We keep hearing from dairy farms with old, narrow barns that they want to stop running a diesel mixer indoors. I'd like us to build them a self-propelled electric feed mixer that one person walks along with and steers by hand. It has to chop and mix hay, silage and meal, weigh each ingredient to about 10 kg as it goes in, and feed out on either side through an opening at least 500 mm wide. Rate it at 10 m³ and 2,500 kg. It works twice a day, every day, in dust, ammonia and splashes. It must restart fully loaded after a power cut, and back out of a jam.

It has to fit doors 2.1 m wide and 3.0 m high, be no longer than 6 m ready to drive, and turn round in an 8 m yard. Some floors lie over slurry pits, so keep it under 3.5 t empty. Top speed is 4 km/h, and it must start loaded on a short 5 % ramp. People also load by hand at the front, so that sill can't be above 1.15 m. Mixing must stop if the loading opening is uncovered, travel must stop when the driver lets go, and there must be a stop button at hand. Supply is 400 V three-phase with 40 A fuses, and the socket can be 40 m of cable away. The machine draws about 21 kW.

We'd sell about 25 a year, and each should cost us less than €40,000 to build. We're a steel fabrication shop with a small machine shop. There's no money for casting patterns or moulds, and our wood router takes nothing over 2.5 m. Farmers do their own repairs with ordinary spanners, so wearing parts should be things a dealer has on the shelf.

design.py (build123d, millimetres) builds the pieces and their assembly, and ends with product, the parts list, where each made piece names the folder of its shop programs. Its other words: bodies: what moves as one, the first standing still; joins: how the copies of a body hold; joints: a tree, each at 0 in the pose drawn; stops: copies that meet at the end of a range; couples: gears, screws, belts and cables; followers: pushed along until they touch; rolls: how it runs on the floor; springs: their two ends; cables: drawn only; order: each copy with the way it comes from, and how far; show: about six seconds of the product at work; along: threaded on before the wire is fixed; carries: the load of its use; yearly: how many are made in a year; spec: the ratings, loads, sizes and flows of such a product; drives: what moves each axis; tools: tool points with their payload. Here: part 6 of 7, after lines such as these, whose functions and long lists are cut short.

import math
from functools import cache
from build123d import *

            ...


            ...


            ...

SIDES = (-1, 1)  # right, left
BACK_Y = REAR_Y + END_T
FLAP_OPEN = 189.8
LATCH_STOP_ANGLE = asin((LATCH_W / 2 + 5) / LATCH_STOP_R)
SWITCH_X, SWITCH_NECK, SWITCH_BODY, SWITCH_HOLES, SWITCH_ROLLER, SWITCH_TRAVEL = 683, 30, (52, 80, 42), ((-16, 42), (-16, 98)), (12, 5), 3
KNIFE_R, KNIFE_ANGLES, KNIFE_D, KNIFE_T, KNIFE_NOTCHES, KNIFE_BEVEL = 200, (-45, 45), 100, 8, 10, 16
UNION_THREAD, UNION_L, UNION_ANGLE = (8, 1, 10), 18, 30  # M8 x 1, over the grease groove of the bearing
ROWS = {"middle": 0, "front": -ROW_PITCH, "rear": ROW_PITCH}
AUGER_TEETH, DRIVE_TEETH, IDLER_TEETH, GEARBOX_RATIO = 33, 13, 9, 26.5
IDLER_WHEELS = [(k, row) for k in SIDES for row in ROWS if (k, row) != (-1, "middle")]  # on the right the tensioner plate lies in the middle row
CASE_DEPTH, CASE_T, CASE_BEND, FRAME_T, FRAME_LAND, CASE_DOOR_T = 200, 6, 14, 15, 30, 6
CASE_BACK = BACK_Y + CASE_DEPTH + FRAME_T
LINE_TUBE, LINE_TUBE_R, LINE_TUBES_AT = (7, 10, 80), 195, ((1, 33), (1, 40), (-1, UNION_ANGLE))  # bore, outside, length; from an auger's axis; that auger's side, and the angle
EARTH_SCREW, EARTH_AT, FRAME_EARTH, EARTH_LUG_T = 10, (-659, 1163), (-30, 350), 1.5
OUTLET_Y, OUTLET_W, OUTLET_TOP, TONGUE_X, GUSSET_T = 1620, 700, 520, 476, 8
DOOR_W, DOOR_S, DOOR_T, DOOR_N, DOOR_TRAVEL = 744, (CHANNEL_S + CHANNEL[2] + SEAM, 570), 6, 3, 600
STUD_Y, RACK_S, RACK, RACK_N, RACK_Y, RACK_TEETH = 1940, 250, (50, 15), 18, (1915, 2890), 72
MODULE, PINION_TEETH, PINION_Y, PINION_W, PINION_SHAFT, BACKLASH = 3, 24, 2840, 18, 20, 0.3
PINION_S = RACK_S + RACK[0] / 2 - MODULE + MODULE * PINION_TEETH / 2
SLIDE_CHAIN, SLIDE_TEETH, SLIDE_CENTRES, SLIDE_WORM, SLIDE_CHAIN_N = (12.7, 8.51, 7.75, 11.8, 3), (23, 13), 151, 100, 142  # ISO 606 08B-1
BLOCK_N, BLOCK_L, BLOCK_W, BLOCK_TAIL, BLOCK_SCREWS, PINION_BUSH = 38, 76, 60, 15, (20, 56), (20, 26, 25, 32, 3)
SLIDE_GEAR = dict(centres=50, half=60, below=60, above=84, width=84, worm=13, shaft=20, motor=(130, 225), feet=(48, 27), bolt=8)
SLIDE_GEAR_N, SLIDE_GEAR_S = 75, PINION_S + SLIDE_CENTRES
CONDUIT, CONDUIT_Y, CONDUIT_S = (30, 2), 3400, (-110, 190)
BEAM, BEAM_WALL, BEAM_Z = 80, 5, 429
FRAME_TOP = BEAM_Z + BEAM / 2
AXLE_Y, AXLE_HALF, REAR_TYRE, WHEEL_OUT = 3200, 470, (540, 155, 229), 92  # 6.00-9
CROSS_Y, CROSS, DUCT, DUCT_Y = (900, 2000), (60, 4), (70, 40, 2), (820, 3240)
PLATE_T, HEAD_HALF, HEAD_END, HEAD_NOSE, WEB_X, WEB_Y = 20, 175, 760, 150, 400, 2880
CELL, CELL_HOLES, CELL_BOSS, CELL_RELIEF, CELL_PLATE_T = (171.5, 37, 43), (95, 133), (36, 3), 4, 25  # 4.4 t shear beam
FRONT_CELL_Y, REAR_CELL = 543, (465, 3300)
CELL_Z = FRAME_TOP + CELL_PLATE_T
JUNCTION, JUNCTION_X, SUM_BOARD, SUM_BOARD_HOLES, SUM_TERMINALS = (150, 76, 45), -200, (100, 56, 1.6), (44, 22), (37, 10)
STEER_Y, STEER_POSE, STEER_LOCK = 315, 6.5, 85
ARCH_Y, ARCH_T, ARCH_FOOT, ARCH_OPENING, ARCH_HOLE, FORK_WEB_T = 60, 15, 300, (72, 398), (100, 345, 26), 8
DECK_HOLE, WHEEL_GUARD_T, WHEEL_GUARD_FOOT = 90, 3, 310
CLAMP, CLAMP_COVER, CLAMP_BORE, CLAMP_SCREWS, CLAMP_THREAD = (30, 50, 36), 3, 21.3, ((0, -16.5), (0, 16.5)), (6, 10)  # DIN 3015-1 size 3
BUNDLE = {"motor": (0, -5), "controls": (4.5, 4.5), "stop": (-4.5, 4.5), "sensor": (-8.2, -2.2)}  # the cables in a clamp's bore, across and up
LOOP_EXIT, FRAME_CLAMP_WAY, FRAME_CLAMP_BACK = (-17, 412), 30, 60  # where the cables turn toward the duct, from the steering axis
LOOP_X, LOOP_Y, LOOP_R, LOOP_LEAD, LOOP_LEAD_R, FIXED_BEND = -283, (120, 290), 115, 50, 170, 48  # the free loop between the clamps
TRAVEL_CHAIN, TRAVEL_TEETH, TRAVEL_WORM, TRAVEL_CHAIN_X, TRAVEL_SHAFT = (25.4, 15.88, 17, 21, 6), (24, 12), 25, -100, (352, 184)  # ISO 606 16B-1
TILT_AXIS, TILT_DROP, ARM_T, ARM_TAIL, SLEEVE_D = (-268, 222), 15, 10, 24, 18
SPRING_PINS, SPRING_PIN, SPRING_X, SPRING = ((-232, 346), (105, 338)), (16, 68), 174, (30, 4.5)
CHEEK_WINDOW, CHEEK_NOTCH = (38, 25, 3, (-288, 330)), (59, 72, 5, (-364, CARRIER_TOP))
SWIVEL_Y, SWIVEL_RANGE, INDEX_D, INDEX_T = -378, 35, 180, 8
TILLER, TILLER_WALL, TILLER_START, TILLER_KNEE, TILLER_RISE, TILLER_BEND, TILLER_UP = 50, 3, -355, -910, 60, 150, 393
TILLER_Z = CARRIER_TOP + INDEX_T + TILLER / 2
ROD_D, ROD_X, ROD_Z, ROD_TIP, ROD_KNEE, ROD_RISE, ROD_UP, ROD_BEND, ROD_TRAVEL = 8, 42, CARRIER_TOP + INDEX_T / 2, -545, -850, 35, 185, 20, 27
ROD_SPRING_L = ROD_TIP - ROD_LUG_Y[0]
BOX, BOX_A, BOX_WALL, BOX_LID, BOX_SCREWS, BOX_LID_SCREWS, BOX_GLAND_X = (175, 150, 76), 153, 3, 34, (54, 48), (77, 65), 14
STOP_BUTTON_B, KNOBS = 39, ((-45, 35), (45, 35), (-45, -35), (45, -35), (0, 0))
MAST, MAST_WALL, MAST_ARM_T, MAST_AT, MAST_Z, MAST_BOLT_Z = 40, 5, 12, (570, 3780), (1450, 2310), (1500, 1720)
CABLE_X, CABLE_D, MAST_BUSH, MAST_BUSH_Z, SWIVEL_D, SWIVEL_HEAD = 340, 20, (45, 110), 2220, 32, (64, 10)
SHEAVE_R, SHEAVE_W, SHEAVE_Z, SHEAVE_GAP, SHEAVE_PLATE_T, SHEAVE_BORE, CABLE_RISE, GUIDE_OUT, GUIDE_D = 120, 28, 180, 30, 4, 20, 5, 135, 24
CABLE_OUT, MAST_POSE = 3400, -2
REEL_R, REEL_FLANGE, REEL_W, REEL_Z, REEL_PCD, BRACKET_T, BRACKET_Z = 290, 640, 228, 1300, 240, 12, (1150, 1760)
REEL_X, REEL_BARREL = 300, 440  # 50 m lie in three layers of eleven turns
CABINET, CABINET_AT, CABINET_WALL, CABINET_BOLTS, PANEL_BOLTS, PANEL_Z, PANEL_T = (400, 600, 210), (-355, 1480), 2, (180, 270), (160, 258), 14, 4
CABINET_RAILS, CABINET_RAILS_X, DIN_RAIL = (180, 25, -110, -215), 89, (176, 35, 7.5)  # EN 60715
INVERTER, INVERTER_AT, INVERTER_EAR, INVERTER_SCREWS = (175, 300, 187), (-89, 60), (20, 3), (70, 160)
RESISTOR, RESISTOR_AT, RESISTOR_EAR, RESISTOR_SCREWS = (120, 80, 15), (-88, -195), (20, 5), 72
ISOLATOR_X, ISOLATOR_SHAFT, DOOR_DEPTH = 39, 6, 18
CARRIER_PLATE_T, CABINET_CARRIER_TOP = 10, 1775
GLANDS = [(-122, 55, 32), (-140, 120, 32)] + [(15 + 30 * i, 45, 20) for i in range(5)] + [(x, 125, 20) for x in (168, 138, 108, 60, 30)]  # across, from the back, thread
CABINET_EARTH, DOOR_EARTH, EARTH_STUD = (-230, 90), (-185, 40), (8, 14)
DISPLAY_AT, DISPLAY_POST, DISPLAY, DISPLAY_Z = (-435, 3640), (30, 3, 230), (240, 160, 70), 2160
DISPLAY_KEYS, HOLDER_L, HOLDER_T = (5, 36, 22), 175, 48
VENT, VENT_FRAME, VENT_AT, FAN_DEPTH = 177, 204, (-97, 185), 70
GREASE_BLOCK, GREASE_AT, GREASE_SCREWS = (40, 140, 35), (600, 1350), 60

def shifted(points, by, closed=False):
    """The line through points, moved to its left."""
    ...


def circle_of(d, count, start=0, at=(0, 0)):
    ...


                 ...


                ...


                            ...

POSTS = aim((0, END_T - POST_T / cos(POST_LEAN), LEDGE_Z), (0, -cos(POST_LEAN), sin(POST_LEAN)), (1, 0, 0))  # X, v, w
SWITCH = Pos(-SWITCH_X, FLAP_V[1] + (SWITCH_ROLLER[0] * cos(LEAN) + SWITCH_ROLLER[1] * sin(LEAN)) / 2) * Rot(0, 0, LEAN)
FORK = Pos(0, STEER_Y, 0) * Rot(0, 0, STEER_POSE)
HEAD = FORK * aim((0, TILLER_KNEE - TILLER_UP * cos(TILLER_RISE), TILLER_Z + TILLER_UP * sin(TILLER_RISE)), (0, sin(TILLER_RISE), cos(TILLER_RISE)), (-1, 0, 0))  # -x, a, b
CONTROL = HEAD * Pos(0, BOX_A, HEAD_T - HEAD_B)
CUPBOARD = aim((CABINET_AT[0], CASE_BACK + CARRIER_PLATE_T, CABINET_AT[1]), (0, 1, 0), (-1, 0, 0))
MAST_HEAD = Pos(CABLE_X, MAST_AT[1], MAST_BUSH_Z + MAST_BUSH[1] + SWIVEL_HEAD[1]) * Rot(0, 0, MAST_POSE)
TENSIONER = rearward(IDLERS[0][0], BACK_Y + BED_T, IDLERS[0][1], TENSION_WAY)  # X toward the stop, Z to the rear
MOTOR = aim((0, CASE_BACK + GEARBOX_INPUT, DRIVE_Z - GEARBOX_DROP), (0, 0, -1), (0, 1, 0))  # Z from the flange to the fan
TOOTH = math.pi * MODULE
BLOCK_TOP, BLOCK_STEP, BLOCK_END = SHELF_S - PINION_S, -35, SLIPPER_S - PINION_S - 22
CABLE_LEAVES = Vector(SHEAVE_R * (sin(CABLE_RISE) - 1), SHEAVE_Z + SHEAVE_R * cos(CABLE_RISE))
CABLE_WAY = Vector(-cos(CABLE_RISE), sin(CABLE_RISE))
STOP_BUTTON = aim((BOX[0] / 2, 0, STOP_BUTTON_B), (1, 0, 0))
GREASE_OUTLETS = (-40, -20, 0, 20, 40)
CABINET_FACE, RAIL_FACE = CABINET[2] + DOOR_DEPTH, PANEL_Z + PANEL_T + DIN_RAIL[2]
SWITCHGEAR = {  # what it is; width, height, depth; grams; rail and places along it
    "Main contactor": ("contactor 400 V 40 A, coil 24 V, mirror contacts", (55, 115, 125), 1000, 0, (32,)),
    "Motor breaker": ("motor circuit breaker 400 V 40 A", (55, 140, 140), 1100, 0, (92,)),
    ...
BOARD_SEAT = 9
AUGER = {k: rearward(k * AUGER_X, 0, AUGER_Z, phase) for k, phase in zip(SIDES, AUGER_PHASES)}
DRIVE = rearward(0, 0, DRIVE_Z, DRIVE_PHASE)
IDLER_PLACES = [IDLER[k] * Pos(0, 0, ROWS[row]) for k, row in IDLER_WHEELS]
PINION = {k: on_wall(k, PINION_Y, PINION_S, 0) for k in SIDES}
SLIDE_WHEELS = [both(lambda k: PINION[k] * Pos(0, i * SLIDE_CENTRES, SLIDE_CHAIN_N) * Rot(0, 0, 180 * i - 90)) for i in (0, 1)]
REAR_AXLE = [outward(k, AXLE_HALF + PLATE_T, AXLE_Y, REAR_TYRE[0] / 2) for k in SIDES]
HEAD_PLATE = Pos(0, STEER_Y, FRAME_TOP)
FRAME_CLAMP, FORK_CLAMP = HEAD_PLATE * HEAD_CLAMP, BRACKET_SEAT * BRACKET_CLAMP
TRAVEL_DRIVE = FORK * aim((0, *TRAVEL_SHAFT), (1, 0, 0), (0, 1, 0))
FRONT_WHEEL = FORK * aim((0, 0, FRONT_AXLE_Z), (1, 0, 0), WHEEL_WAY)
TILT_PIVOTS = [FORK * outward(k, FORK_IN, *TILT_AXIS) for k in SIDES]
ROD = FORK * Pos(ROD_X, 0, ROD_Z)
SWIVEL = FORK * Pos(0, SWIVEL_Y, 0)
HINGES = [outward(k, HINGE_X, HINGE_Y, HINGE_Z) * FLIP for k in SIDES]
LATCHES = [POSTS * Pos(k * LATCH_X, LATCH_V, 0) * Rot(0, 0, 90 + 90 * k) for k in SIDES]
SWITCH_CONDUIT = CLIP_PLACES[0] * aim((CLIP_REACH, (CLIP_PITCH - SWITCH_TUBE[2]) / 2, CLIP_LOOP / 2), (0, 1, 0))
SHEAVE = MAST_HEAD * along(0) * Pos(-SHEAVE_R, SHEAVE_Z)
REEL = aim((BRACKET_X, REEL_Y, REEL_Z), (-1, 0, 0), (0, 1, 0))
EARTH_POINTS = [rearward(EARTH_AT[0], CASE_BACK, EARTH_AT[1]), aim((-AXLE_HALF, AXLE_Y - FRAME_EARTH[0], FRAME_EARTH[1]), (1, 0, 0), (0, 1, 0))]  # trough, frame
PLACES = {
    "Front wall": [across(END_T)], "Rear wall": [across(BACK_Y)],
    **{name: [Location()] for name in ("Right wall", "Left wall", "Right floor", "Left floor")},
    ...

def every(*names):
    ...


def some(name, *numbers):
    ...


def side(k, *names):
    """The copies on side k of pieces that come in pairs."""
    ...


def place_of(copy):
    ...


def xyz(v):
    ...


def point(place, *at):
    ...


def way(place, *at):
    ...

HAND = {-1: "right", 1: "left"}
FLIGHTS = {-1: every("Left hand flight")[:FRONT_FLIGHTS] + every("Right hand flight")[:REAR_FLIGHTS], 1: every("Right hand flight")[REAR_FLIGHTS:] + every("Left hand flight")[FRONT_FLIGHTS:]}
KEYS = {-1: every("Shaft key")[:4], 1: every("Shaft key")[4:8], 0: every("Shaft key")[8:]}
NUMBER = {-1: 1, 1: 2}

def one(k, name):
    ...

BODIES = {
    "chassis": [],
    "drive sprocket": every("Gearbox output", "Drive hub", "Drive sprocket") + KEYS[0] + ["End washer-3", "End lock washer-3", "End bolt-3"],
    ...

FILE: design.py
for k, hand in HAND.items():
    BODIES |= {
        f"{hand} auger": FLIGHTS[k] + KEYS[k] + [one(k, name) for name in ("Sprocket hub", "End washer", "End lock washer", "End bolt")]
        + side(k, "Auger tube", "Front hub", "Rear hub", "Knife seat", "Knife", "Knife screw", "Knife nut", "Paddle", "Hub plug", "Hub cross screw", "Front bearing outer", "Front seal", "Drive shaft", "Rear bearing inner", "Auger sprocket", "Ring stay", "Auger ring"),
        f"{hand} door": side(k, "Slide door", "Door stud", "Rack", "Rack nut"),
        f"{hand} pinion": side(k, "Pinion", "Pinion key", "Pinion sprocket") + some("Sprocket set screw", NUMBER[k]),
        f"{hand} slide output": side(k, "Slide output", "Slide sprocket") + some("Sprocket set screw", NUMBER[k] + 2),
        f"{hand} slide rotor": side(k, "Slide rotor"), f"{hand} latch": side(k, "Latch"),
        f"{hand} wheel": side(k, "Wheel hub", "Hub seal", "Inner cup", "Outer cup", "Hub cap", "Rear rim", "Rear tyre", "Wheel bolt"),
    }
IDLER_NAMES = {n: f"{HAND[k]} {row} idler" for n, (k, row) in enumerate(IDLER_WHEELS, 1)}
BODIES |= {name: some("Idler sprocket", n) + some("Idler bearing outer", n) for n, name in IDLER_NAMES.items()}


def join(how, copies, others):
    return [[a, b, how] for a in copies for b in others]


def pairs(how, copies, others):
    return [[a, b, how] for a, b in zip(copies, others)]


FLOORS, WALLS, ENDS = every("Right floor", "Left floor"), every("Right wall", "Left wall"), every("Front wall", "Rear wall")
RIMS, CORNER_POSTS = every("Left case rim", "Right case rim"), every("Right post", "Left post")
JOINS = [  # stainless pins and the display's post are welded to steel with 309L filler
    *join("weld", ENDS, FLOORS + WALLS + every("Ridge bar")), *join("weld", FLOORS, every("Ridge bar", "Bulkhead", "Pad bulkhead")), *join("weld", every("Front pad"), every("Pad bulkhead")),
    *pairs("weld", FLOORS, WALLS), *pairs("weld", CORNER_POSTS, WALLS),
    *join("weld", every("Front ledge"), every("Front wall", "Hinge eye") + CORNER_POSTS), *join("weld", every("Drawbar socket"), every("Front wall", "Bulkhead")),
    *join("weld", every("Rear wall"), every("Rear ledge", "Reel bracket", "Bracket gusset", "Cabinet carrier") + RIMS), *join("weld", every("Case frame"), RIMS), [*RIMS, "weld"],
    ["Bracket gusset-1", "Reel bracket-1", "weld"], ["Display post-1", "Cabinet carrier-1", "weld"], ["Cabinet carrier-1", "Case frame-1", "weld"],
    *join("weld", every("Tensioner bed", "Tensioner stop", "Idler boss", "Line tube"), every("Rear wall")), *pairs("weld", every("Tensioner stop"), every("Tensioner bed")), *join("press", every("Line grommet"), every("Left case rim")),
    *join("weld", every("Oil boss"), every("Case door")), ["Index pawl-1", "Index rod-1", "weld"],
    *join("weld", every("Hinge lug"), every("Flap")), *pairs("weld", every("Sprocket hub"), every("Auger sprocket")), *join("weld", every("Drive hub"), every("Drive sprocket")), *pairs("press", every("Idler bearing outer"), every("Idler sprocket")),
    *join("weld", every("Frame rail"), every("Head plate", "Front cross member", "Middle cross member", "Rear cross beam")), *join("weld", every("Steering stop"), every("Head plate")),
    *join("weld", every("Drop plate"), every("Rear cross beam", "Axle beam")), *join("weld", every("Axle web"), every("Axle beam")),
    *pairs("weld", every("Axle web"), every("Frame rail")), *join("weld", every("Cell pad"), every("Rear cross beam")),
    *join("weld", every("Cable duct"), every("Front cross member", "Middle cross member", "Rear cross beam")), *pairs("weld", every("Stub axle"), every("Drop plate")),
    *join("weld", every("Fork arch"), every("Fork plate", "Fork web", "Fork deck", "Wheel guard")), ["Sensor pad-1", "Fork plate-2", "weld"], *join("weld", every("Gearbox plate", "Jack bar"), every("Fork plate")),
    *pairs("weld", some("Stop pin", 1, 2), every("Fork plate")), *pairs("weld", every("Spring pin"), every("Carrier arm", "Fork plate")),
    *join("weld", every("Tiller carrier"), every("Carrier arm", "Index disc")), *join("weld", some("Stop pin", 3, 4), every("Index disc")),
    *join("weld", every("Tiller tube"), every("Swivel pin", "Pawl guide", "Rod lug", "Tiller head")), ["Handlebar-1", "Tiller head-1", "weld"], *join("press", every("Hand grip"), every("Handlebar")),
    *join("weld", every("Mast arm"), every("Mast", "Mast bush")), *join("weld", every("Sheave plate"), every("Mast swivel")),
    ["Slip coupling-1", "Gearbox input-1", "press"],
    ["Deck grommet-1", "Fork deck-1", "press"], ["Cable tie-1", "Fork plate-1", "tie"], *pairs("press", every("Arch grommet"), every("Fork arch")), *join("press", every("Duct bush"), every("Cable duct")), ["Tiller bush-1", "Tiller tube-1", "press"],
    *join("clamp", every("Cable clip"), every("Switch conduit")), *join("snap", every("Filter fan", "Outlet filter"), every("Cabinet door")),
    *[[copy, f"Top hat rail-{rail + 1}", "snap"] for name, (*_, rail, _) in SWITCHGEAR.items() for copy in every(name)],
]
for k in SIDES:
    i = NUMBER[k] - 1
    JOINS += [
        *join("weld", [FLOORS[i]], side(k, "Outlet gusset", "Rear pad", "Pad gusset")), *join("weld", side(k, "Pad gusset"), side(k, "Rear pad")),
        *join("weld", [WALLS[i]], side(k, "Lifting eye", "Door rail", "Door post", "Door stop", "Drive shelf", "Conduit")),
        *join("weld", side(k, "Door channel"), side(k, "Door post") + side(k, "Cheek lug")[::2]), *join("weld", side(k, "Door rail"), side(k, "Cheek lug")[1::2]),
        *join("weld", side(k, "Door channel"), side(k, "Outlet gusset")), *join("weld", side(k, "Chute floor"), side(k, "Chute cheek")), *join("weld", side(k, "Slide door"), side(k, "Door stud")),
        [*side(k, "Board half"), "glue"], *join("weld", side(k, "Auger tube"), FLIGHTS[k] + side(k, "Front hub", "Rear hub", "Paddle")),
        *[[seat, FLIGHTS[k][n // len(KNIFE_ANGLES)], "weld"] for n, seat in enumerate(side(k, "Knife seat"))], *join("weld", side(k, "Ring stay"), side(k, "Auger sprocket", "Auger ring")),
        *join("press", side(k, "Front hub"), side(k, "Front bearing outer", "Front seal", "Hub plug")), *join("press", side(k, "Bearing housing"), side(k, "Rear seal")),
        *join("press", side(k, "Drive shaft"), side(k, "Rear bearing inner")), *join("press", side(k, "Bearing cap"), side(k, "Cap seal")), *join("press", side(k, "Pinion block"), side(k, "Pinion bush")),
        *join("press", side(k, "Wheel hub"), side(k, "Inner cup", "Outer cup", "Hub seal", "Hub cap")), *join("press", side(k, "Conduit"), side(k, "Conduit bush")),
    ]


def hinge(name, on, place, axis=None, moves=None, **more):
    return {"name": name, "type": "hinge", "on": on, "moves": moves or name, "at": point(place, 0, 0, 0), "axis": xyz(axis) if axis else way(place), **more}


LATCH_TURN = round(180 - 2 * LATCH_STOP_ANGLE, 1)
STEER_RANGE = [-STEER_LOCK - STEER_POSE, STEER_LOCK - STEER_POSE]
JOINTS = [
    hinge("drive sprocket", "chassis", DRIVE, (0, -1, 0)), hinge("main rotor", "chassis", MOTOR), *[hinge(name, "chassis", IDLER_PLACES[n - 1], (0, -1, 0)) for n, name in IDLER_NAMES.items()],
    hinge("flap", "chassis", HINGES[0], range=[0, FLAP_OPEN], after={"right latch": LATCH_TURN, "left latch": LATCH_TURN}, holds_by="hand"),
    hinge("steering", "chassis", FORK, moves="fork", range=STEER_RANGE, holds_by="hand"),
    hinge("front wheel", "fork", FRONT_WHEEL), hinge("travel output", "fork", TRAVEL_DRIVE), hinge("travel rotor", "fork", TRAVEL_MOTOR),
    hinge("tiller tilt", "fork", TILT_PIVOTS[1], moves="carrier", range=[0, TILT_DROP], holds_by="hand"),  # let go, the springs lift it to its stop
    hinge("tiller swivel", "carrier", SWIVEL, moves="tiller", range=[-SWIVEL_RANGE, SWIVEL_RANGE], after={"index rod": ROD_TRAVEL}, holds_by=["Index pawl-1", "Index disc-1"]),
    {"name": "index rod", "type": "slide", "on": "tiller", "moves": "index rod", "at": point(ROD, 0, ROD_TIP, 0), "axis": way(ROD, 0, -1, 0), "range": [0, ROD_TRAVEL]},
    {"name": "switch plunger", "type": "slide", "on": "chassis", "moves": "switch plunger", "at": point(POSTS * SWITCH, 0, 0, 13), "axis": way(POSTS * SWITCH, 0, -1, 0), "range": [-2, SWITCH_TRAVEL]},
    hinge("mast head", "chassis", MAST_HEAD, holds_by="load"), hinge("sheave", "mast head", SHEAVE), hinge("reel", "chassis", REEL),
]
STOPS = [
    {"joint": "flap", "at": 0, "between": ["Flap-1", "Right post-1"]}, {"joint": "flap", "at": FLAP_OPEN, "between": ["Flap-1", "Drawbar socket-1"]},
    *[{"joint": "steering", "at": at, "between": ["Fork deck-1", stop]} for at, stop in zip(STEER_RANGE, every("Steering stop"))],
    {"joint": "tiller tilt", "at": 0, "between": ["Spring pin-1", "Fork plate-1"]}, {"joint": "tiller tilt", "at": TILT_DROP, "between": ["Carrier arm-1", "Stop pin-1"]},
    *[{"joint": "tiller swivel", "at": k * SWIVEL_RANGE, "between": ["Tiller tube-1", f"Stop pin-{NUMBER[k] + 2}"]} for k in SIDES],
    {"joint": "index rod", "at": 0, "between": ["Rod collar-1", "Rod lug-1"]}, {"joint": "index rod", "at": ROD_TRAVEL, "between": ["Rod collar-2", "Rod lug-2"]},
]
LEFT_WHEELS = dict(zip(ROWS, side(1, "Auger sprocket", "Auger ring")))
COUPLES = [
    {"follows": "drive sprocket", "drive": "left auger", "between": ["Drive sprocket-1", "Auger sprocket-2"], "belt": "Main chain-1"},
    {"follows": "right auger", "drive": "left auger", "between": ["Auger sprocket-1", "Auger sprocket-2"], "belt": "Main chain-1", "crossed": True},
    *[{"follows": IDLER_NAMES[n], "drive": "left auger", "between": [f"Idler sprocket-{n}", LEFT_WHEELS[row]], "belt": "Main chain-1", "crossed": k > 0} for n, (k, row) in enumerate(IDLER_WHEELS, 1)],
    {"follows": "main rotor", "drive": "drive sprocket", "ratio": GEARBOX_RATIO, "between": ["Gearbox input-1", "Gearbox output-1"], "unit": True},
    {"follows": "travel output", "drive": "front wheel", "between": ["Travel sprocket-1", "Wheel sprocket-1"], "belt": "Travel chain-1"},
    {"follows": "travel rotor", "drive": "travel output", "ratio": TRAVEL_WORM, "between": ["Travel rotor-1", "Travel output-1"], "unit": True},
]
DRIVES = [
    {"joint": "left auger", "by": every("Main motor", "Main rotor"), "rated": 7300, "peak": 12000, "speed": 131},  # for both augers together
    # the full torque holds up to half the speed (50 Hz); at 4 km/h (100 Hz) half of it is left
    {"joint": "front wheel", "by": every("Travel motor", "Travel rotor"), "rated": 590, "peak": 1060, "speed": 340, "brake": True},
]
for k, hand in HAND.items():
    JOINTS += [
        hinge(f"{hand} auger", "chassis", AUGER[k], (0, -1, 0)), hinge(f"{hand} wheel", "chassis", REAR_AXLE[k > 0], (1, 0, 0)),
        {"name": f"{hand} door", "type": "slide", "on": "chassis", "moves": f"{hand} door", "at": xyz(wall_point(k, OUTLET_Y, RACK_S, DOOR_N)), "axis": [0, 1, 0], "range": [0, DOOR_TRAVEL]},
        hinge(f"{hand} pinion", "chassis", PINION[k]), hinge(f"{hand} slide output", "chassis", SLIDE_WHEELS[1][k > 0]), hinge(f"{hand} slide rotor", "chassis", SLIDE_MOTORS[k > 0]),
        hinge(f"{hand} latch", "chassis", LATCHES[k > 0], way(POSTS, 0, 0, -k), range=[0, LATCH_TURN], holds_by=side(k, "Latch spring washer", "Latch")),
    ]
    STOPS += [{"joint": f"{hand} door", "at": at, "between": side(k, "Slide door", stop)} for at, stop in ((0, "Door post"), (DOOR_TRAVEL, "Door stop"))]
    STOPS += [{"joint": f"{hand} latch", "at": at, "between": side(k, "Latch", "Latch stop")} for at in (0, LATCH_TURN)]
    COUPLES += [
        {"follows": f"{hand} pinion", "drive": f"{hand} door", "ratio": k * 360 / (TOOTH * PINION_TEETH), "between": side(k, "Pinion", "Rack")},
        {"follows": f"{hand} slide output", "drive": f"{hand} pinion", "between": side(k, "Slide sprocket", "Pinion sprocket"), "belt": one(k, "Slide chain")},
        {"follows": f"{hand} slide rotor", "drive": f"{hand} slide output", "ratio": SLIDE_WORM, "between": side(k, "Slide rotor", "Slide output"), "unit": True},
    ]
    # what holds the door is the self-locking worm, not a brake
    DRIVES.append({"joint": f"{hand} door", "by": side(k, "Slide motor", "Slide rotor"), "rated": 2600, "peak": 4500, "speed": 30, "brake": True})

SPRINGS = [
    *[{"copy": one(k, "Tiller spring"), "from": ["carrier", point(FORK, k * SPRING_X, *SPRING_PINS[0])], "to": ["fork", point(FORK, k * SPRING_X, *SPRING_PINS[1])]} for k in SIDES],
    {"copy": "Rod spring-1", "from": ["index rod", point(PLACES["Rod spring"][0], 0, 0, 0)], "to": ["tiller", point(PLACES["Rod spring"][0], 0, 0, ROD_SPRING_L)]},
]


# ================================================================ order of assembly
ABOVE, BELOW, FRONT, REAR = (0, 0, 1), (0, 0, -1), (0, -1, 0), (0, 1, 0)


def put(copies, origin, travel):
    return [{"put": copies, "from": xyz(origin), "travel": travel}]


def each(copies, origin, travel):
    return [step for copy in copies for step in put([copy], origin, travel)]


def led(copies, *moves):
    return [{"put": copies, "path": [xyz(move) for move in moves]}]


def axial(copies, travel):
    """Along their own axes; a negative travel comes from -Z."""
    rows = {}
    for copy in copies:
        rows.setdefault(tuple(way(place_of(copy), 0, 0, math.copysign(1, travel))), []).append(copy)
    return [step for origin, row in rows.items() for step in put(row, origin, abs(travel))]


def withdrawn(copies, travel, *moves):
    """Out along their own axes, and then aside."""
    return [step for copy in copies for step in led([copy], Vector(way(place_of(copy))) * travel, *moves)]


def in_turn(copies_of, names, travel):
    return [step for name in names for step in axial(copies_of(name), travel)]


def group(name, first, *steps):
    return [{"group": name, "steps": [{"put": first}, *[step for row in steps for step in row]]}]


def wound(name):
    return [{"put": [copy], "in_place": "wound"} for copy in every(name)]


def on_both_sides(steps):
    return [step for k in SIDES for step in steps(k)]


def hub_and_wheel(k):
    name, out = f"{HAND[k]} hub", (k, 0, 0)
    return [*group(name, side(k, "Wheel hub"), put(side(k, "Inner cone", "Inner cup"), (-k, 0, 0), 80), axial(side(k, "Hub seal"), -60)), *put([f"@{name}"], out, 200),
            *put(side(k, "Outer cone", "Outer cup"), out, 120), *in_turn(lambda n: side(k, n), ("Axle washer", "Axle nut", "Hub cap"), 120),
            *put(side(k, "Rear rim", "Rear tyre"), out, 250), *axial(side(k, "Wheel bolt"), 120)]


def load_bolt(n, *moves):
    return [*group(f"load bolt {n}", some("Load bolt", n), each([f"Load {piece}-{n}" for piece in ("washer", "sleeve", "buffer")], ABOVE, 100)),
            *led([f"@load bolt {n}"], (0, 0, -105), *moves)]


def auger(k):
    name, shaft, cap, wheel = (f"{HAND[k]} {what}" for what in ("auger", "shaft", "cap", "sprocket"))
    flights = [step for copy in FLIGHTS[k] for step in put([copy], way(place_of(copy), 1, 0, 0), 400)]
    paddles = [step for copy in side(k, "Paddle") for step in put([copy], way(place_of(copy), 0, 1, 0), 300)]
    knives = [step for piece in ("Knife seat", "Knife", "Knife screw", "Knife nut") for copy in side(k, piece)
              for step in withdrawn([copy], 45 if piece == "Knife screw" else 20, Vector(way(place_of(copy), 1, 0, 0)) * 200)]
    return [*group(name, side(k, "Auger tube"), put(side(k, "Front hub"), FRONT, 150), put(side(k, "Rear hub"), REAR, 250), flights, paddles, knives, put(side(k, "Hub plug"), FRONT, 100),
                   put(side(k, "Front bearing inner", "Front bearing outer"), FRONT, 100), put(side(k, "Front seal"), FRONT, 60)),
            *led([f"@{name}"], (-30 * k, 0, 300), (0, 0, 1800)), *put(side(k, "Journal cover"), FRONT, 200), *axial(side(k, "Cover bolt"), 120),
            *group(shaft, side(k, "Bearing housing"), put(side(k, "Rear seal"), REAR, 100), put(side(k, "Drive shaft"), REAR, 400), put(side(k, "Rear bearing inner", "Rear bearing outer"), REAR, 200),
                   *[put([key], way(place_of(key), 1, 0, 0), 120) for key in KEYS[k]], axial(side(k, "Grease union"), 60)),
            *put([f"@{shaft}"], REAR, 700), *group(cap, side(k, "Bearing cap"), axial(side(k, "Cap seal"), 60)), *put([f"@{cap}"], REAR, 500), *axial(side(k, "Housing bolt"), 500),
            *withdrawn(side(k, "Hub cross screw"), 150, (0, 0, 1800)),
            *group(wheel, [one(k, "Sprocket hub")], put(side(k, "Auger sprocket"), FRONT, 120), put(side(k, "Ring stay"), REAR, 150),
                   *[put([copy], origin, 60) for copy, origin in zip(side(k, "Auger ring"), (FRONT, REAR))]), *put([f"@{wheel}"], REAR, 500),
            *each([one(k, name) for name in ("End washer", "End lock washer", "End bolt")], REAR, 500)]


OUT_OF_CASE = ((0, 0, -140), (0, 700, 0))  # down to the window, and through it


def idler(n):
    return group(IDLER_NAMES[n], some("Idler sprocket", n), put(some("Idler bearing inner", n) + some("Idler bearing outer", n), REAR, 60))


def tensioner():
    tail, out = Vector(way(TENSIONER, 1, 0, 0)), ((0, 45, 0), *OUT_OF_CASE)
    stack = [f"@{IDLER_NAMES[1]}", "Idler spacer-1", "Tensioner plate-1", "Idler spacer-2", f"@{IDLER_NAMES[2]}", "Idler washer-1", "End lock washer-4", "End bolt-4"]
    return [*group("tensioner", every("Idler pin"), idler(1), idler(2), each(stack, REAR, 200)), *led(["@tensioner"], *out), *led(some("Tensioner nut", 1), *out),
            *led(every("Tensioner rod"), tail * 110, *out), *led(some("Tensioner nut", 2), tail * 70, *out), *in_turn(every, ("Clamp washer", "Tensioner bolt"), 700)]


def left_idler():
    stack = [f"@{IDLER_NAMES[4]}", "Idler spacer-3", f"@{IDLER_NAMES[3]}", "Idler spacer-4", f"@{IDLER_NAMES[5]}"]
    return [*idler(3), *idler(4), *idler(5), *[step for copy in stack for step in led([copy], *OUT_OF_CASE)], *put(every("Idler axle"), REAR, 700), *led(every("Idler set screw"), *OUT_OF_CASE)]


def wall_fittings(k):
    return [*each(side(k, "Door channel", "Door rail", "Door post", "Door stop", "Drive shelf", "Conduit", "Lifting eye"), wall_out(k), 600), *each(side(k, "Cheek lug"), wall_out(k), 600)]


def slide(k):
    door, block, gear, chute = (f"{HAND[k]} {what}" for what in ("door", "pinion block", "slide gear", "chute"))
    out, up, number = wall_out(k), wall_up(k), NUMBER[k]
    return [*group(door, side(k, "Slide door"), put(side(k, "Door stud"), out, 80)), *led([f"@{door}"], up * 18, out * 15, (0, 760, 0), out * 700),
            *led(side(k, "Guide strip"), (0, 780, 0), out * 700), *axial(side(k, "Rail bolt"), 60), *axial(side(k, "Rail nut"), 30),
            *put(side(k, "Rack"), out, 700), *axial(side(k, "Rack nut"), 700),
            *group(block, side(k, "Pinion block"), axial(side(k, "Pinion bush"), -60), put(side(k, "Pinion"), -out, 200), put(side(k, "Pinion key"), -up, 120),
                   put(side(k, "Pinion sprocket"), out, 80), axial(some("Sprocket set screw", number), 120), axial(side(k, "Grease nipple")[1:], 150)),
            *put([f"@{block}"], out, 700), *axial(side(k, "Block screw"), 80), *led(side(k, "Rack slipper"), up * -60, out * 700), *axial(side(k, "Slipper bolt"), 700),
            *group(gear, side(k, "Slide gearbox", "Slide output", "Slide motor", "Slide rotor"), put(side(k, "Slide sprocket"), out, 80), axial(some("Sprocket set screw", number + 2), 150)),
            *put([f"@{gear}"], out, 700), *axial(side(k, "Shelf bolt"), 40), {"put": side(k, "Slide chain"), "in_place": "wound"}, *put(side(k, "Chain guard"), out, 700), *axial(side(k, "Guard screw"), 60),
            *group(chute, side(k, "Chute floor"), *[put([cheek], (0, end, 0), 200) for cheek, end in zip(side(k, "Chute cheek"), SIDES)], axial(side(k, "Chute mat"), 800),
                   axial(side(k, "Mat strip"), 800), axial(side(k, "Mat screw"), 800), axial(side(k, "Mat nut"), 100)),
            *put([f"@{chute}"], out, 700),
            *[step for piece in ("Cheek bolt", "Cheek nut") for copy, move in zip(side(k, piece), (-up * 300, out * 200) * 2) for step in withdrawn([copy], 40, move, (700 * k, 0, 0))],
            *group(f"{HAND[k]} board", side(k, "Board half")[:1], axial(side(k, "Board half")[1:], -60)), *put([f"@{HAND[k]} board"], (k, 0, 0), 200),
            *axial(side(k, "Board bolt"), 200), *axial(side(k, "Board nut"), 40)]


AHEAD, LEFT, RIGHT = (way(FORK, *v) for v in ((0, -1, 0), (1, 0, 0), (-1, 0, 0)))
ORDER = [
    *group("frame", every("Rear cross beam"), each(every("Frame rail"), FRONT, 200), each(every("Front cross member", "Middle cross member", "Head plate", "Cable duct", "Cell pad"), ABOVE, 200),
           axial(every("Drop plate"), 100), put(every("Axle beam"), BELOW, 200), put(every("Axle web"), BELOW, 400), put(every("Steering stop"), BELOW, 400), axial(every("Stub axle"), 100)),
    {"put": ["@frame"]}, *on_both_sides(hub_and_wheel),
    *withdrawn(every("Duct bush"), 20, (0, 0, 300)), *put(every("Load cell"), ABOVE, 200), *in_turn(every, ("Cell lock washer", "Cell bolt", "Cell mount"), 200),
    *group("junction", every("Junction box"), axial(every("Summing board"), 80), axial(every("Summing board screw"), 80)),
    *put(["@junction"], REAR, 400), *in_turn(every, ("Junction seal", "Junction screw"), 400), *axial(every("Junction gland"), 40), *axial(every("Junction lid"), 400),
    *group("fork", every("Fork deck"), put(every("Fork arch"), BELOW, 200), put(every("Wheel guard"), BELOW, 200), axial(every("Fork web"), 150), put(some("Fork plate", 1), RIGHT, 100), put(some("Fork plate", 2), LEFT, 100),
           put(every("Gearbox plate", "Jack bar"), ABOVE, 200), in_turn(every, ("Jack nut", "Jack screw"), 600), put(some("Stop pin", 1, 2), AHEAD, 200), axial(some("Spring pin", 3, 4), 120), axial(every("Arch grommet"), -500),
           in_turn(every, ("Sensor pad", "Tiller sensor", "Sensor screw"), 60), put(every("Deck grommet"), ABOVE, 60), put(every("Slewing inner", "Slewing outer"), ABOVE, 100), in_turn(every, ("Deck screw", "Clamp bracket", "Bracket screw"), 100),
           put(every("Front rim", "Front tyre"), BELOW, 500), put(every("Wheel sprocket"), BELOW, 400),
           group("front axle", every("Front axle"), put(every("Axle key"), way(FRONT_WHEEL, 1, 0, 0), 40)), put(["@front axle"], RIGHT, 500),
           put(every("Short spacer"), RIGHT, 200), put(every("Long spacer"), LEFT, 200),
           *[put(side(k, "Flange housing", "Flange insert"), way(FORK, k, 0, 0), 120) for k in SIDES], axial(every("Flange bolt", "Bearing stop"), 120), axial(every("Insert set screw"), 400),
           group("travel gear", every("Travel gearbox", "Travel output", "Travel motor", "Travel rotor", "Motor box lid"), axial(every("Motor box screw", "Motor gland"), 40),
                 axial(every("Travel sprocket"), 120), axial(every("Travel set screw"), 400)),
           put(["@travel gear"], BELOW, 500), axial(every("Travel gearbox bolt"), 200), wound("Travel chain"), [{"put": every("Cable tie"), "in_place": "tied"}]),
    *led(["@fork"], (0, 0, -50), Vector(AHEAD) * 1200), *in_turn(every, ("Slewing bolt", "Cable tray", "Tray washer", "Tray screw", "Cable clamp", "Cable clamp screw"), 200),
    *group("trough", every("Ridge bar"), *[put([FLOORS[k > 0]], (k, 0, 0), 700) for k in SIDES], each(every("Bulkhead", "Pad bulkhead", "Front pad", "Drawbar socket", "Outlet gusset"), BELOW, 400),
           on_both_sides(lambda k: each(side(k, "Rear pad", "Pad gusset"), (k, 0, 0), 300) + put([WALLS[k > 0]], wall_out(k), 600)),
           each(every("Front wall", "Front ledge", "Hinge eye"), FRONT, 200), axial(CORNER_POSTS, 400), each(every("Rear wall", "Rear ledge") + RIMS + every("Tensioner bed", "Tensioner stop", "Line tube"), REAR, 300),
           each(every("Case frame", "Reel bracket", "Bracket gusset", "Cabinet carrier"), REAR, 800), led(every("Idler boss"), *OUT_OF_CASE), put(every("Display post"), ABOVE, 600), on_both_sides(wall_fittings)),
    *put(["@trough"], ABOVE, 600), *load_bolt(1, (0, 290, 0), (70, 0, 0), (0, 0, -260), (1000, 0, 0)), *load_bolt(2, (0, 900, 0)), *load_bolt(3, (0, 900, 0)),
    *each(every("Counter knife"), ABOVE, 1500), *axial(every("Counter knife screw"), 1500),
    *withdrawn(every("Line grommet"), -20, (0, 0, 60), (400, 0, 0)), *tensioner(), *left_idler(), *on_both_sides(auger), *axial(some("Grease nipple", 1, 3), 100), *axial(every("Grease plug"), 60),
    *group("gearbox", every("Main gearbox", "Gearbox output", "Gearbox input"), *[put([key], way(place_of(key), 1, 0, 0), 400) for key in KEYS[0]], axial(every("Slip coupling"), 250),
           group("drive sprocket", every("Drive hub"), each(some("Drive sprocket", 1, 2), FRONT, 120), put(some("Drive sprocket", 3), REAR, 120)), put(["@drive sprocket"], FRONT, 150), each(["End washer-3", "End lock washer-3", "End bolt-3"], FRONT, 80)),
    *put(["@gearbox"], REAR, 800), *axial(every("Gearbox bolt"), 600), *wound("Main chain"),
    *put(every("Case gasket"), REAR, 30), *axial(every("Gasket spacer"), 30), *group("case door", every("Case door"), axial(every("Oil boss"), 60)), *put(["@case door"], REAR, 30),
    *axial(every("Case screw", "Oil plug", "Breather plug"), 40), *in_turn(every, ("Earth lug", "Earth screw"), 40),
    *led(every("Main motor", "Main rotor"), (0, 0, -130), (0, 600, 0)), *axial(every("Motor bolt"), 60),
    *[step for copy, (x, y) in zip(every("Motor nut"), circle_of(200, 4, 45)) for step in withdrawn([copy], 25, way(MOTOR, x, y, 0)[:1] + [0, 0], (0, 0, -900))],
    *[step for k in SIDES for step in withdrawn(side(k, "Conduit bush"), 20, wall_out(k) * 25, (700 * k, 0, 0))], *on_both_sides(slide),
    *group("flap", every("Flap"), put(every("Hinge lug"), way(POSTS), 100)), *put(["@flap"], way(POSTS), 400), *axial(every("Hinge bolt"), 80), *axial(every("Hinge nut"), 40),
    *in_turn(every, ("Latch stop", "Latch spacer", "Latch", "Latch spring washer", "Latch bolt"), 400),
    *led(every("Flap switch", "Switch plunger"), way(POSTS, 0, 20, 0), way(POSTS, 0, 0, 400)), *in_turn(every, ("Flap switch screw", "Switch hood"), 400), *axial(every("Hood screw"), 60),
    *group("switch conduit", every("Switch conduit"), *[put(side(k, "Cable clip"), way(SWITCH_CONDUIT, 0, 0, k), 80) for k in SIDES]),
    *put(["@switch conduit"], way(POSTS), 400), *axial(every("Clip screw"), 400),
    *withdrawn(every("Latch nut"), 40, (0, 400, 1500)),
    *group("carrier", every("Tiller carrier"), put(some("Carrier arm", 1), RIGHT, 60), put(some("Carrier arm", 2), LEFT, 60), put(every("Index disc"), ABOVE, 60),
           axial(some("Stop pin", 3, 4), 60), axial(some("Spring pin", 1, 2), 100), axial(every("Pivot sleeve"), -100)),
    *put(["@carrier"], AHEAD, 500), *axial(some("Pivot washer", 3, 4), 100), *axial(every("Pivot bolt"), 100), *axial(some("Pivot washer", 1, 2), 50), *axial(every("Pivot nut"), 50),
    *[step for k in SIDES for step in put(side(k, "Tiller spring"), way(FORK, k, 0, 0), 100)],
    *group("tiller", every("Tiller tube"), put(every("Swivel pin"), BELOW, 150), put(every("Pawl guide", "Rod lug"), LEFT, 100), put(every("Index pawl"), -Vector(AHEAD), 250), put(every("Tiller head"), way(HEAD, 0, 1, 0), 100), put(every("Handlebar"), way(HEAD), 100), axial(every("Tiller bush"), 60),
           put(every("Rod spring"), LEFT, 100), each(every("Rod collar"), LEFT, 100), put(every("Index rod"), AHEAD, 500), axial(every("Collar screw", "Rod knob"), 60), axial(every("Hand grip"), 160),
           group("control box", every("Control box"), put(every("Stop collar", "Stop mushroom"), way(CONTROL * STOP_BUTTON), 100), axial(every("Box gland"), 60)),
           put(["@control box"], way(CONTROL), 300), in_turn(every, ("Box seal", "Box screw"), 300), axial(every("Box nut"), 60),
           group("control lid", every("Control lid"), axial(every("Selector switch", "Jog switch", "Speed knob", "Reset button"), 100)), put(["@control lid"], way(CONTROL), 200), axial(every("Lid screw"), 200)),
    *led(["@tiller"], (0, 0, 45), Vector(AHEAD) * 600),
    *withdrawn(every("Swivel washer", "Swivel nut"), 32, way(FORK, -50, CHEEK_NOTCH[3][0] - SWIVEL_Y, 0), (0, 0, 31), Vector(RIGHT) * 1000),  # through the notch in the cheek
    *put(every("Reel housing", "Reel drum", "Cable coil"), REAR, 800), *axial(every("Reel bolt"), 400),
    *group("mast head", every("Mast swivel"), put(every("Sheave plate"), ABOVE, 100), group("sheave", every("Sheave"), axial(every("Sheave sleeve"), 60)), put(["@sheave"], ABOVE, 400),
           put(every("Cable guide"), way(MAST_HEAD, 0, -1, 0), 200)),
    *group("mast", every("Mast"), each(every("Mast arm", "Mast bush"), (-1, 0, 0), 100)), *put(["@mast"], ABOVE, 1200), *axial(every("Mast bolt"), 400),
    *put(["@mast head"], ABOVE, 300), *axial(every("Sheave bolt", "Guide bolt"), 100), *axial(every("Sheave nut", "Guide nut"), 60),
    *axial(every("Mast collar"), -60), *axial(every("Mast collar screw"), 40),
    *axial(every("Cabinet"), 800), *in_turn(every, ("Cabinet seal", "Cabinet screw"), 800), *axial(every("Power gland", "Control gland"), 60),
    *group("panel", every("Switch panel"), axial(every("Top hat rail"), 60), axial(every("Top hat screw"), 60), axial(every(*SWITCHGEAR), 220), in_turn(every, ("Auger inverter", "Inverter screw", "Braking resistor", "Resistor screw"), 220)),
    *put(["@panel"], REAR, 800), *axial(every("Panel screw"), 800),
    *group("cabinet door", every("Cabinet door"), axial(every("Filter fan", "Outlet filter"), 100), axial(every("Isolator plate", "Isolator handle"), 60)), *put(["@cabinet door"], REAR, 600),
    *put(every("Display", "Display screen"), ABOVE, 700), *axial(every("Display screw"), 60), *axial(every("Grease distributor"), 900), *axial(every("Distributor screw"), 900),
]

# ================================================================ cables and lines
def cable(d, finish, *route):
    """A route is a body's name, then the corners that lie on that body; each corner is rounded, with its fourth figure as the radius if it has one."""
    corners_, body = [], None
    for item in route:
        body, corners_ = (item, corners_) if isinstance(item, str) else (body, corners_ + [(body, Vector(tuple(item)[:3]), tuple(item)[3:])])
    through = [[corners_[0][0], xyz(corners_[0][1]), xyz((corners_[1][1] - corners_[0][1]).normalized())]]
    for (_, a, _), (body, b, radius), (_, c, _) in zip(corners_, corners_[1:], corners_[2:]):
        u, v = (b - a).normalized(), (c - b).normalized()
        slope = tan(u.get_angle(v) / 2)
        cut = radius[0] * slope if radius else min(4 * d * slope, 0.49 * (b - a).length, 0.49 * (c - b).length)
        through += [[body, xyz(b - u * cut), xyz(u)], [body, xyz(b + v * cut), xyz(v)]] if cut > 0.5 else [[body, xyz(b), xyz(v)]]
    through.append([corners_[-1][0], xyz(corners_[-1][1]), xyz((corners_[-1][1] - corners_[-2][1]).normalized())])
    return {"d": d, "finish": finish, "through": through}


def points(place, *spots_):
    return [point(place, *spot) for spot in spots_]

def from_terminals(i, drop):
    """Out of the cabinet through gland i, and down to the height drop: from the main switch, the auger inverter, or the terminal row's foot or face."""
    x, depth, _ = GLANDS[i]
    row, (_, height, face) = CABINET_RAILS[3], SWITCHGEAR["Terminal row"][1]
    if i == 0:
        inside = [(ISOLATOR_X - SWITCHGEAR["Main isolator"][1][0] / 2, CABINET_RAILS[2] - 25, depth), (x, CABINET_RAILS[2] - 25, depth)]
    elif i == 1:
        inside = [(x, INVERTER_AT[1] - INVERTER[1] / 2, depth)]
    else:
        inside = [(x, row - height / 2, depth)] if depth < face else [(x, row, RAIL_FACE + face), (x, row, depth)]
    return ["chassis", *points(CUPBOARD, *inside, (x, drop - CABINET_AT[1], depth))]


DUCT_Z, UNDER_Z, OVER_HEAD_Z = FRAME_TOP + DUCT[1] / 2, 470, CELL_Z + 24
BESIDE_CABINET = CABINET_AT[0] - CABINET[0] / 2 - 18


def through_duct(x, z):
    """From the rear to the front of the frame."""
    return [(x, DUCT_Y[1] + 220, UNDER_Z + z), (x, DUCT_Y[1] + 110, DUCT_Z + z), (x, DUCT_Y[0] - 10, DUCT_Z + z)]


def to_the_fork(name, k, y, d):
    """Through the duct and the frame's clamp, round the loop, through the fork's clamp, down through the deck and across the wheel guard to side k.

    The cables lie loose on the tray between the clamps, where steering bends them and does not twist them.
    """
    u, w = BUNDLE[name]
    z, down, guard = CLAMP[2] / 2 + w, BUNDLE["motor"][1] - w - FIXED_BEND - CLAMP[0] / 2, ARCH_OPENING[1] + WHEEL_GUARD_T + d - 1
    plan = [(LOOP_EXIT[0], HEAD_END + 12), point(HEAD_PLATE, *LOOP_EXIT), point(FRAME_CLAMP, -LOOP_LEAD, 0), *[point(HEAD_PLATE, LOOP_X, v) for v in LOOP_Y[::-1]],
            *points(FORK_CLAMP, (LOOP_LEAD, 0), (down, 0))]
    *on_frame, lead, drop = shifted([p[:2] for p in plan], -u)
    radii = (FIXED_BEND, FIXED_BEND - u, LOOP_LEAD_R, LOOP_R + u, LOOP_R + u)
    return [*through_duct(on_frame[0][0], w + 4), *[(*p, CELL_Z + z, r) for p, r in zip(on_frame, radii)], "fork",
            (*lead, FORK_CLAMP.position.Z + z, LOOP_LEAD_R), (*drop, FORK_CLAMP.position.Z + z, -down - CLAMP[0] / 2), (*drop, guard), point(FORK, k * (ARCH_OPENING[0] + d - 2), y, guard)]


def to_tiller(i, k):
    y, hole, lane, chord = -15 - 6 * k, -ARCH_HOLE[0] + 5 * k, 16 * k, TILLER_BEND * (tan(TILLER_RISE / 2) - tan(TILLER_RISE / 4))
    return cable(9, "#7a4a35 rubber", *from_terminals(i, UNDER_Z + 12), *to_the_fork("stop" if k < 0 else "controls", -1, y, 9),
                 *points(FORK, (hole, y, ARCH_HOLE[1]), (hole, -ARCH_Y - 50, ARCH_HOLE[1]), (-45 + 12 * k, -215, TILLER_Z)), "tiller",
                 *points(FORK, (lane, -310, TILLER_Z), (lane, TILLER_KNEE + chord, TILLER_Z), (lane, TILLER_KNEE - chord * cos(TILLER_RISE), TILLER_Z + chord * sin(TILLER_RISE))),
                 *points(HEAD, (-k * BOX_GLAND_X, -30, 0), (-k * BOX_GLAND_X, BOX_A - 50, 0)),
                 point(CONTROL * STOP_BUTTON, 0, 0, -45) if k < 0 else point(CONTROL, *KNOBS[2], BOX[2] + BOX_LID - 45))


def up_the_conduit(k, y):
    foot = wall_point(k, CONDUIT_Y + y, CONDUIT_S[0] - 55, CONDUIT[0] / 2)
    return [(foot.X, CASE_BACK - 90, foot.Z), foot]


BEHIND_RACK = ((CONDUIT_S[1] - 60, CONDUIT[0] / 2), (CONDUIT_S[1] + 10, 9), (RACK_S + 70, 6))


def to_slide(i, k):
    box = SLIDE_GEAR_S + SLIDE_GEAR["centres"] - 85
    return cable(10, "black rubber", *from_terminals(i, UNDER_Z - 30), *up_the_conduit(k, 5), *[wall_point(k, CONDUIT_Y + 5, s, n) for s, n in BEHIND_RACK], wall_point(k, CONDUIT_Y - 120, box, SLIDE_GEAR_N), point(SLIDE_MOTORS[k > 0], 85, 0, 100))


def grease_line(i, *route):
    x, y, z = GREASE_AT[0] + GREASE_BLOCK[0] / 2 + 16, BACK_Y + GREASE_BLOCK[2] / 2, GREASE_AT[1] - GREASE_OUTLETS[i]
    lane = x + 68 - 7.5 * i
    return cable(6, "black plastic", "chassis", (x, y, z), (lane, y, z), (lane, y, GREASE_AT[1] - 90), *route)


def under_the_case(i):
    y = BACK_Y + GREASE_BLOCK[2] / 2 + 10 * i
    return [(620 - 5 * i, y, 920), (550 - 5 * i, y, 640), (490 - 10 * i, y, UNDER_Z - 10 * i - 10)]


def to_rear_bearing(k):
    """In under the left wheel's chain; the right bearing's line goes on over the left housing and under the right wheel's chain."""
    grommet, union, tubes = PLACES["Line grommet"][k < 0], PLACES["Grease union"][k > 0], PLACES["Line tube"]
    under_chain = [point(tube, 0, 0, z) for tube in (tubes[:1] if k > 0 else tubes[1:]) for z in (LINE_TUBE[2] + 12, -12)]
    return [*points(grommet, (0, 0, -55), (0, 0, CASE_T + 10)), *under_chain, *points(union, (0, 0, UNION_L + 14), (0, 0, UNION_L))]


def to_pinion(k):
    return [up_the_conduit(k, -7)[1], wall_point(k, CONDUIT_Y - 7, CONDUIT_S[1] + 24, CONDUIT[0] / 2), *[wall_point(k, PINION_Y + y, PINION_S + BLOCK_STEP - s, BLOCK_N + BLOCK_L / 2) for y, s in ((300, 75), (0, 75), (0, 12))]]


def to_junction(k, row, *route):
    x, y, z = JUNCTION_X + k * JUNCTION[0] / 2, AXLE_Y + BEAM / 2 + 30, row * SUM_TERMINALS[1]
    return [*route, (x + 50 * k, y, BEAM_Z + z), (x - 22 * k, y, BEAM_Z + z), (JUNCTION_X + k * SUM_TERMINALS[0], AXLE_Y + BEAM / 2 + BOARD_SEAT + SUM_BOARD[2], BEAM_Z + z)]


def terminal(copy, end, x=0):
    """On the upper (+1) or lower (-1) shoulder of a piece of switchgear, in the cabinet's frame."""
    name = copy.rsplit("-", 1)[0]
    _, height, depth = SWITCHGEAR[name][1] if name in SWITCHGEAR else INVERTER
    return (CUPBOARD.inverse() * place_of(copy) * Pos(x, end * 0.4 * height, 0.7 * depth)).position


def wire(d, finish, a, b, lane):
    a, b = terminal(*a), terminal(*b)
    return cable(d, finish, "chassis", *points(CUPBOARD, a, (a.X, a.Y, lane), (b.X, b.Y, lane), b))


def from_row(x, lane):
    start = terminal("Terminal row-1", 1, x)
    return [start, (start.X, start.Y, lane)]


def to_resistor(x, lane):
    """From the travel inverter's lower terminals, over the main switch and back to the panel."""
    start, leads = terminal("Travel inverter-1", -1, x), RESISTOR_AT[0] + RESISTOR[0] / 2 + x
    edge, z = RESISTOR_AT[1] + RESISTOR[1] / 2, PANEL_Z + PANEL_T + RESISTOR[2] / 2
    y = edge + 36
    return cable(5, "white rubber", "chassis", *points(CUPBOARD, start, (start.X, start.Y, lane), (start.X, y, lane), (leads, y, lane), (leads, y, z), (leads, edge, z)))


def from_display(x, lane):
    """Down behind its holder, along the cabinet's carrier and down beside the cabinet."""
    y, z = DISPLAY_AT[1] + HOLDER_T / 2 + 5, CABINET_CARRIER_TOP + 10
    return [(DISPLAY_AT[0] + x, y, DISPLAY_Z - DISPLAY[1] / 2), (DISPLAY_AT[0] + x, y, z), (BESIDE_CABINET, y + lane, z), (BESIDE_CABINET, CASE_BACK + 40 + lane, z - 250)]


POWER_WIRES = [  # each end: the piece, its upper or lower terminals, and the place across it
    (("Main isolator-1", 1, -22), ("Motor breaker-1", -1)), (("Motor breaker-1", 1), ("Main contactor-1", 1)), (("Main contactor-1", -1), ("Auger inverter-1", 1, 70)),
    (("Main isolator-1", 1, 0), ("Branch breaker-1", 1)),
]
SMALL_WIRES = [
    # 400 V branch, and 24 V
    (("Branch breaker-1", -1, -18), ("Travel inverter-1", 1, 30)), (("Branch breaker-1", -1, 0), ("Slide starter-1", 1, -6)), (("Slide starter-1", 1, 6), ("Slide starter-2", 1, 6)),
    (("Branch breaker-1", -1, 18), ("Power supply-1", 1)), (("Power supply-1", -1, -10), ("Safety relay-1", -1, -15)), (("Power supply-1", -1, 12), ("Terminal row-1", 1, 80)),
    # the safety relay's inputs, and its outputs to the contactor's coil, both safe torque offs and both starters
    (("Terminal row-1", 1, 60), ("Safety relay-1", -1, 5)), (("Safety relay-1", 1, -9), ("Main contactor-1", -1, 18)), (("Safety relay-1", 1, -18), ("Auger inverter-1", -1, 50)),
    (("Safety relay-1", 1, 0), ("Travel inverter-1", -1, 40)), (("Safety relay-1", 1, 9), ("Slide starter-1", -1, 7)), (("Safety relay-1", 1, 18), ("Slide starter-2", -1, 7)),
    # commands from the tiller
    (("Terminal row-1", 1, -15), ("Auger inverter-1", -1, 70)), (("Terminal row-1", 1, -30), ("Travel inverter-1", -1, 20)),
    (("Terminal row-1", 1, 15), ("Slide starter-1", -1, 0)), (("Terminal row-1", 1, 45), ("Slide starter-2", -1, 0)),
    # to the motors' cables
    (("Travel inverter-1", -1, -35), ("Terminal row-1", 1, -80)), (("Slide starter-1", -1, -7), ("Terminal row-1", 1, 0)), (("Slide starter-2", -1, -7), ("Terminal row-1", 1, 30)),
]
EARTH = "#7fae2c plastic"
CABINET_STUD, DOOR_STUD = (CABINET_WALL + EARTH_STUD[1] - CABINET[0] / 2, *CABINET_EARTH), (DOOR_EARTH[0], -DOOR_EARTH[1], CABINET_FACE - CABINET_WALL - EARTH_STUD[1])
TROUGH_LUG, FRAME_LUG = (points(place, (32, 0, 4.5), (70, 0, 20)) for place in EARTH_POINTS)
WIRING = [
    *[wire(8, "black plastic", a, b, 204) for a, b in POWER_WIRES], *[wire(4, "#22408c plastic", a, b, 182 + 4 * (i % 4)) for i, (a, b) in enumerate(SMALL_WIRES)],
    to_resistor(-12, 150), to_resistor(-5, 160),  # two cores each: the resistor, and its thermal switch
    cable(5, EARTH, "chassis", *points(CUPBOARD, *from_row(-72, CABINET_EARTH[1] + 4), (-60, *CABINET_EARTH), CABINET_STUD)),
    cable(5, EARTH, "chassis", *points(CUPBOARD, *from_row(-64, 130), (ISOLATOR_X, terminal("Main isolator-1", -1).Y, 130), terminal("Main isolator-1", -1))),
    cable(4, EARTH, "chassis", *points(CUPBOARD, CABINET_STUD, (DOOR_STUD[0] + 6, -130, 120), (DOOR_STUD[0], DOOR_STUD[1], 160), DOOR_STUD)),
    cable(6, EARTH, *from_terminals(9, 1080), (-520, CASE_BACK + 100, 1080), (-520, CASE_BACK + 25, 1120), *TROUGH_LUG[::-1]),
    cable(6, EARTH, "chassis", *TROUGH_LUG, (-555, CASE_BACK + 30, 1080), (-430, CASE_BACK + 30, FRAME_EARTH[1] + 40), *FRAME_LUG[::-1]),
    *[cable(3, "#22408c plastic", "chassis", *points(CUPBOARD, *from_row(x, lane), (VENT_AT[0] + VENT / 2 - 0.5, -VENT_AT[1] - 30, lane))) for x, lane in ((-56, 165), (-48, 171))],
    *[cable(3, "#22408c plastic", "tiller", *points(CONTROL, *[(*KNOBS[n], BOX[2] + BOX_LID - drop) for n, drop in ((a, 45), (a, lane), (b, lane), (b, 45))]))
      for a, b, lane in ((2, 3, 70), (3, 4, 88), (4, 0, 70), (0, 1, 70), (1, 2, 94))],
]
SHEAVE_ARC = [(0, SHEAVE_R * (cos(a) - 1), SHEAVE_Z + SHEAVE_R * sin(a)) for a in (90 - CABLE_RISE, 60, 40, 20, 0)]
SHEAVE_WAYS = [way(MAST_HEAD, 0, sin(a), -cos(a)) for a in (90 - CABLE_RISE, 60, 40, 20, 0)]
FLEET = xyz((-sin(4), 0, -cos(4)))
SUPPLY = {"d": CABLE_D, "finish": "black rubber", "through": [
    ["mast head", point(MAST_HEAD, 0, *tuple(CABLE_LEAVES + CABLE_WAY * CABLE_OUT)[:2]), xyz(SHEAVE_WAYS[0])], *[["mast head", point(MAST_HEAD, *p), xyz(w)] for p, w in zip(SHEAVE_ARC, SHEAVE_WAYS)],
    ["chassis", [CABLE_X, MAST_AT[1], MAST_BUSH_Z - 25], xyz(BELOW)], ["chassis", [CABLE_X - 3, MAST_AT[1], MAST_BUSH_Z - 110], FLEET],
    ["chassis", [REEL_X - 18, MAST_AT[1], REEL_Z + 20], FLEET], ["chassis", [REEL_X - 20, MAST_AT[1] + CABLE_D, REEL_Z - 70], [0, sin(25), -cos(25)]]]}  # goes on as the coil
CELL_SIDE = (REAR_CELL[0] - CELL[1] / 2, REAR_CELL[1] - 115, CELL_Z + CELL[2] / 2)
MOTOR_INLET = point(MOTOR, 215, -85, 163)

# Rails: 400 V three-phase, 36 A, from the barn by the trailing cable (4 x 10 mm2, which bears 36 A in three layers) and the reel's slip rings to the main switch;
#   mixing draws 32 A, with travel 36 A; the branch breaker, 16 A, feeds travel inverter, power supply and slide starters;
#   24 V, 5 A, from the power supply; 10 V, 0.1 A, from the display to the load cells.
# Earth: the supply's earth core by the main switch's earth terminal to the terminal row; each motor by its cable's earth core;
#   cabinet, door and trough by studs of their own; a strap from trough to frame bridges the load cells.
# Main motor, 35 A (58 A at the torque limit of 165 %, from standstill and either way), and its thermistor: motor breaker, main contactor and auger inverter;
#   screened 4 x 10 + 2 x 1 mm2 through power gland 2.
# Travel motor, 5 A (9 A peak), and its brake: travel inverter with brake output; 4 x 2.5 + 2 x 1 mm2 through the duct and the slewing ring.
# The four cables to the fork are PUR drag-chain cables for a moving bend of five diameters.
# Braking resistor, 5 A peak: the travel inverter's brake chopper, when the machine slows or runs downhill; its thermal switch trips that inverter, and the brake closes.
# Slide motors, 0.6 A each (2.4 A peak), and their limit switches: one reversing starter each; 7 x 1 mm2 through the conduits.
# Stop button, two channels, first brown cable: the safety relay drops the main contactor, both safe torque offs and both starters, and the brake closes.
# Flap switch, grey cable along the rim: the safety relay drops the auger inverter's safe torque off.
# Reset button, second brown cable: after a stop, an open flap or a loss of mains nothing starts until it is pressed with the selector at off.
# Tiller sensor, two channels, cable through the slewing ring: the machine travels only while the tiller is held down; let go, the safety relay drops the travel inverter and the brake closes.
# End-of-cable switch in the reel, cable beside the supply: with two turns left the safety relay stops travel; the reset button, held, lets the machine creep back.
# Speed knob, selector (augers: start, off, mix) and two jog switches (slides): inputs of the inverters and starters; second brown cable.
# Three load cells: summing board, and from there the display, which takes 24 V from the terminal row.
# Filter fan, 24 V 0.8 A: terminal row; its 160 m3/h carry off the 650 W that inverters and switchgear lose, 13 K warmer.
CABLES = [
    SUPPLY,
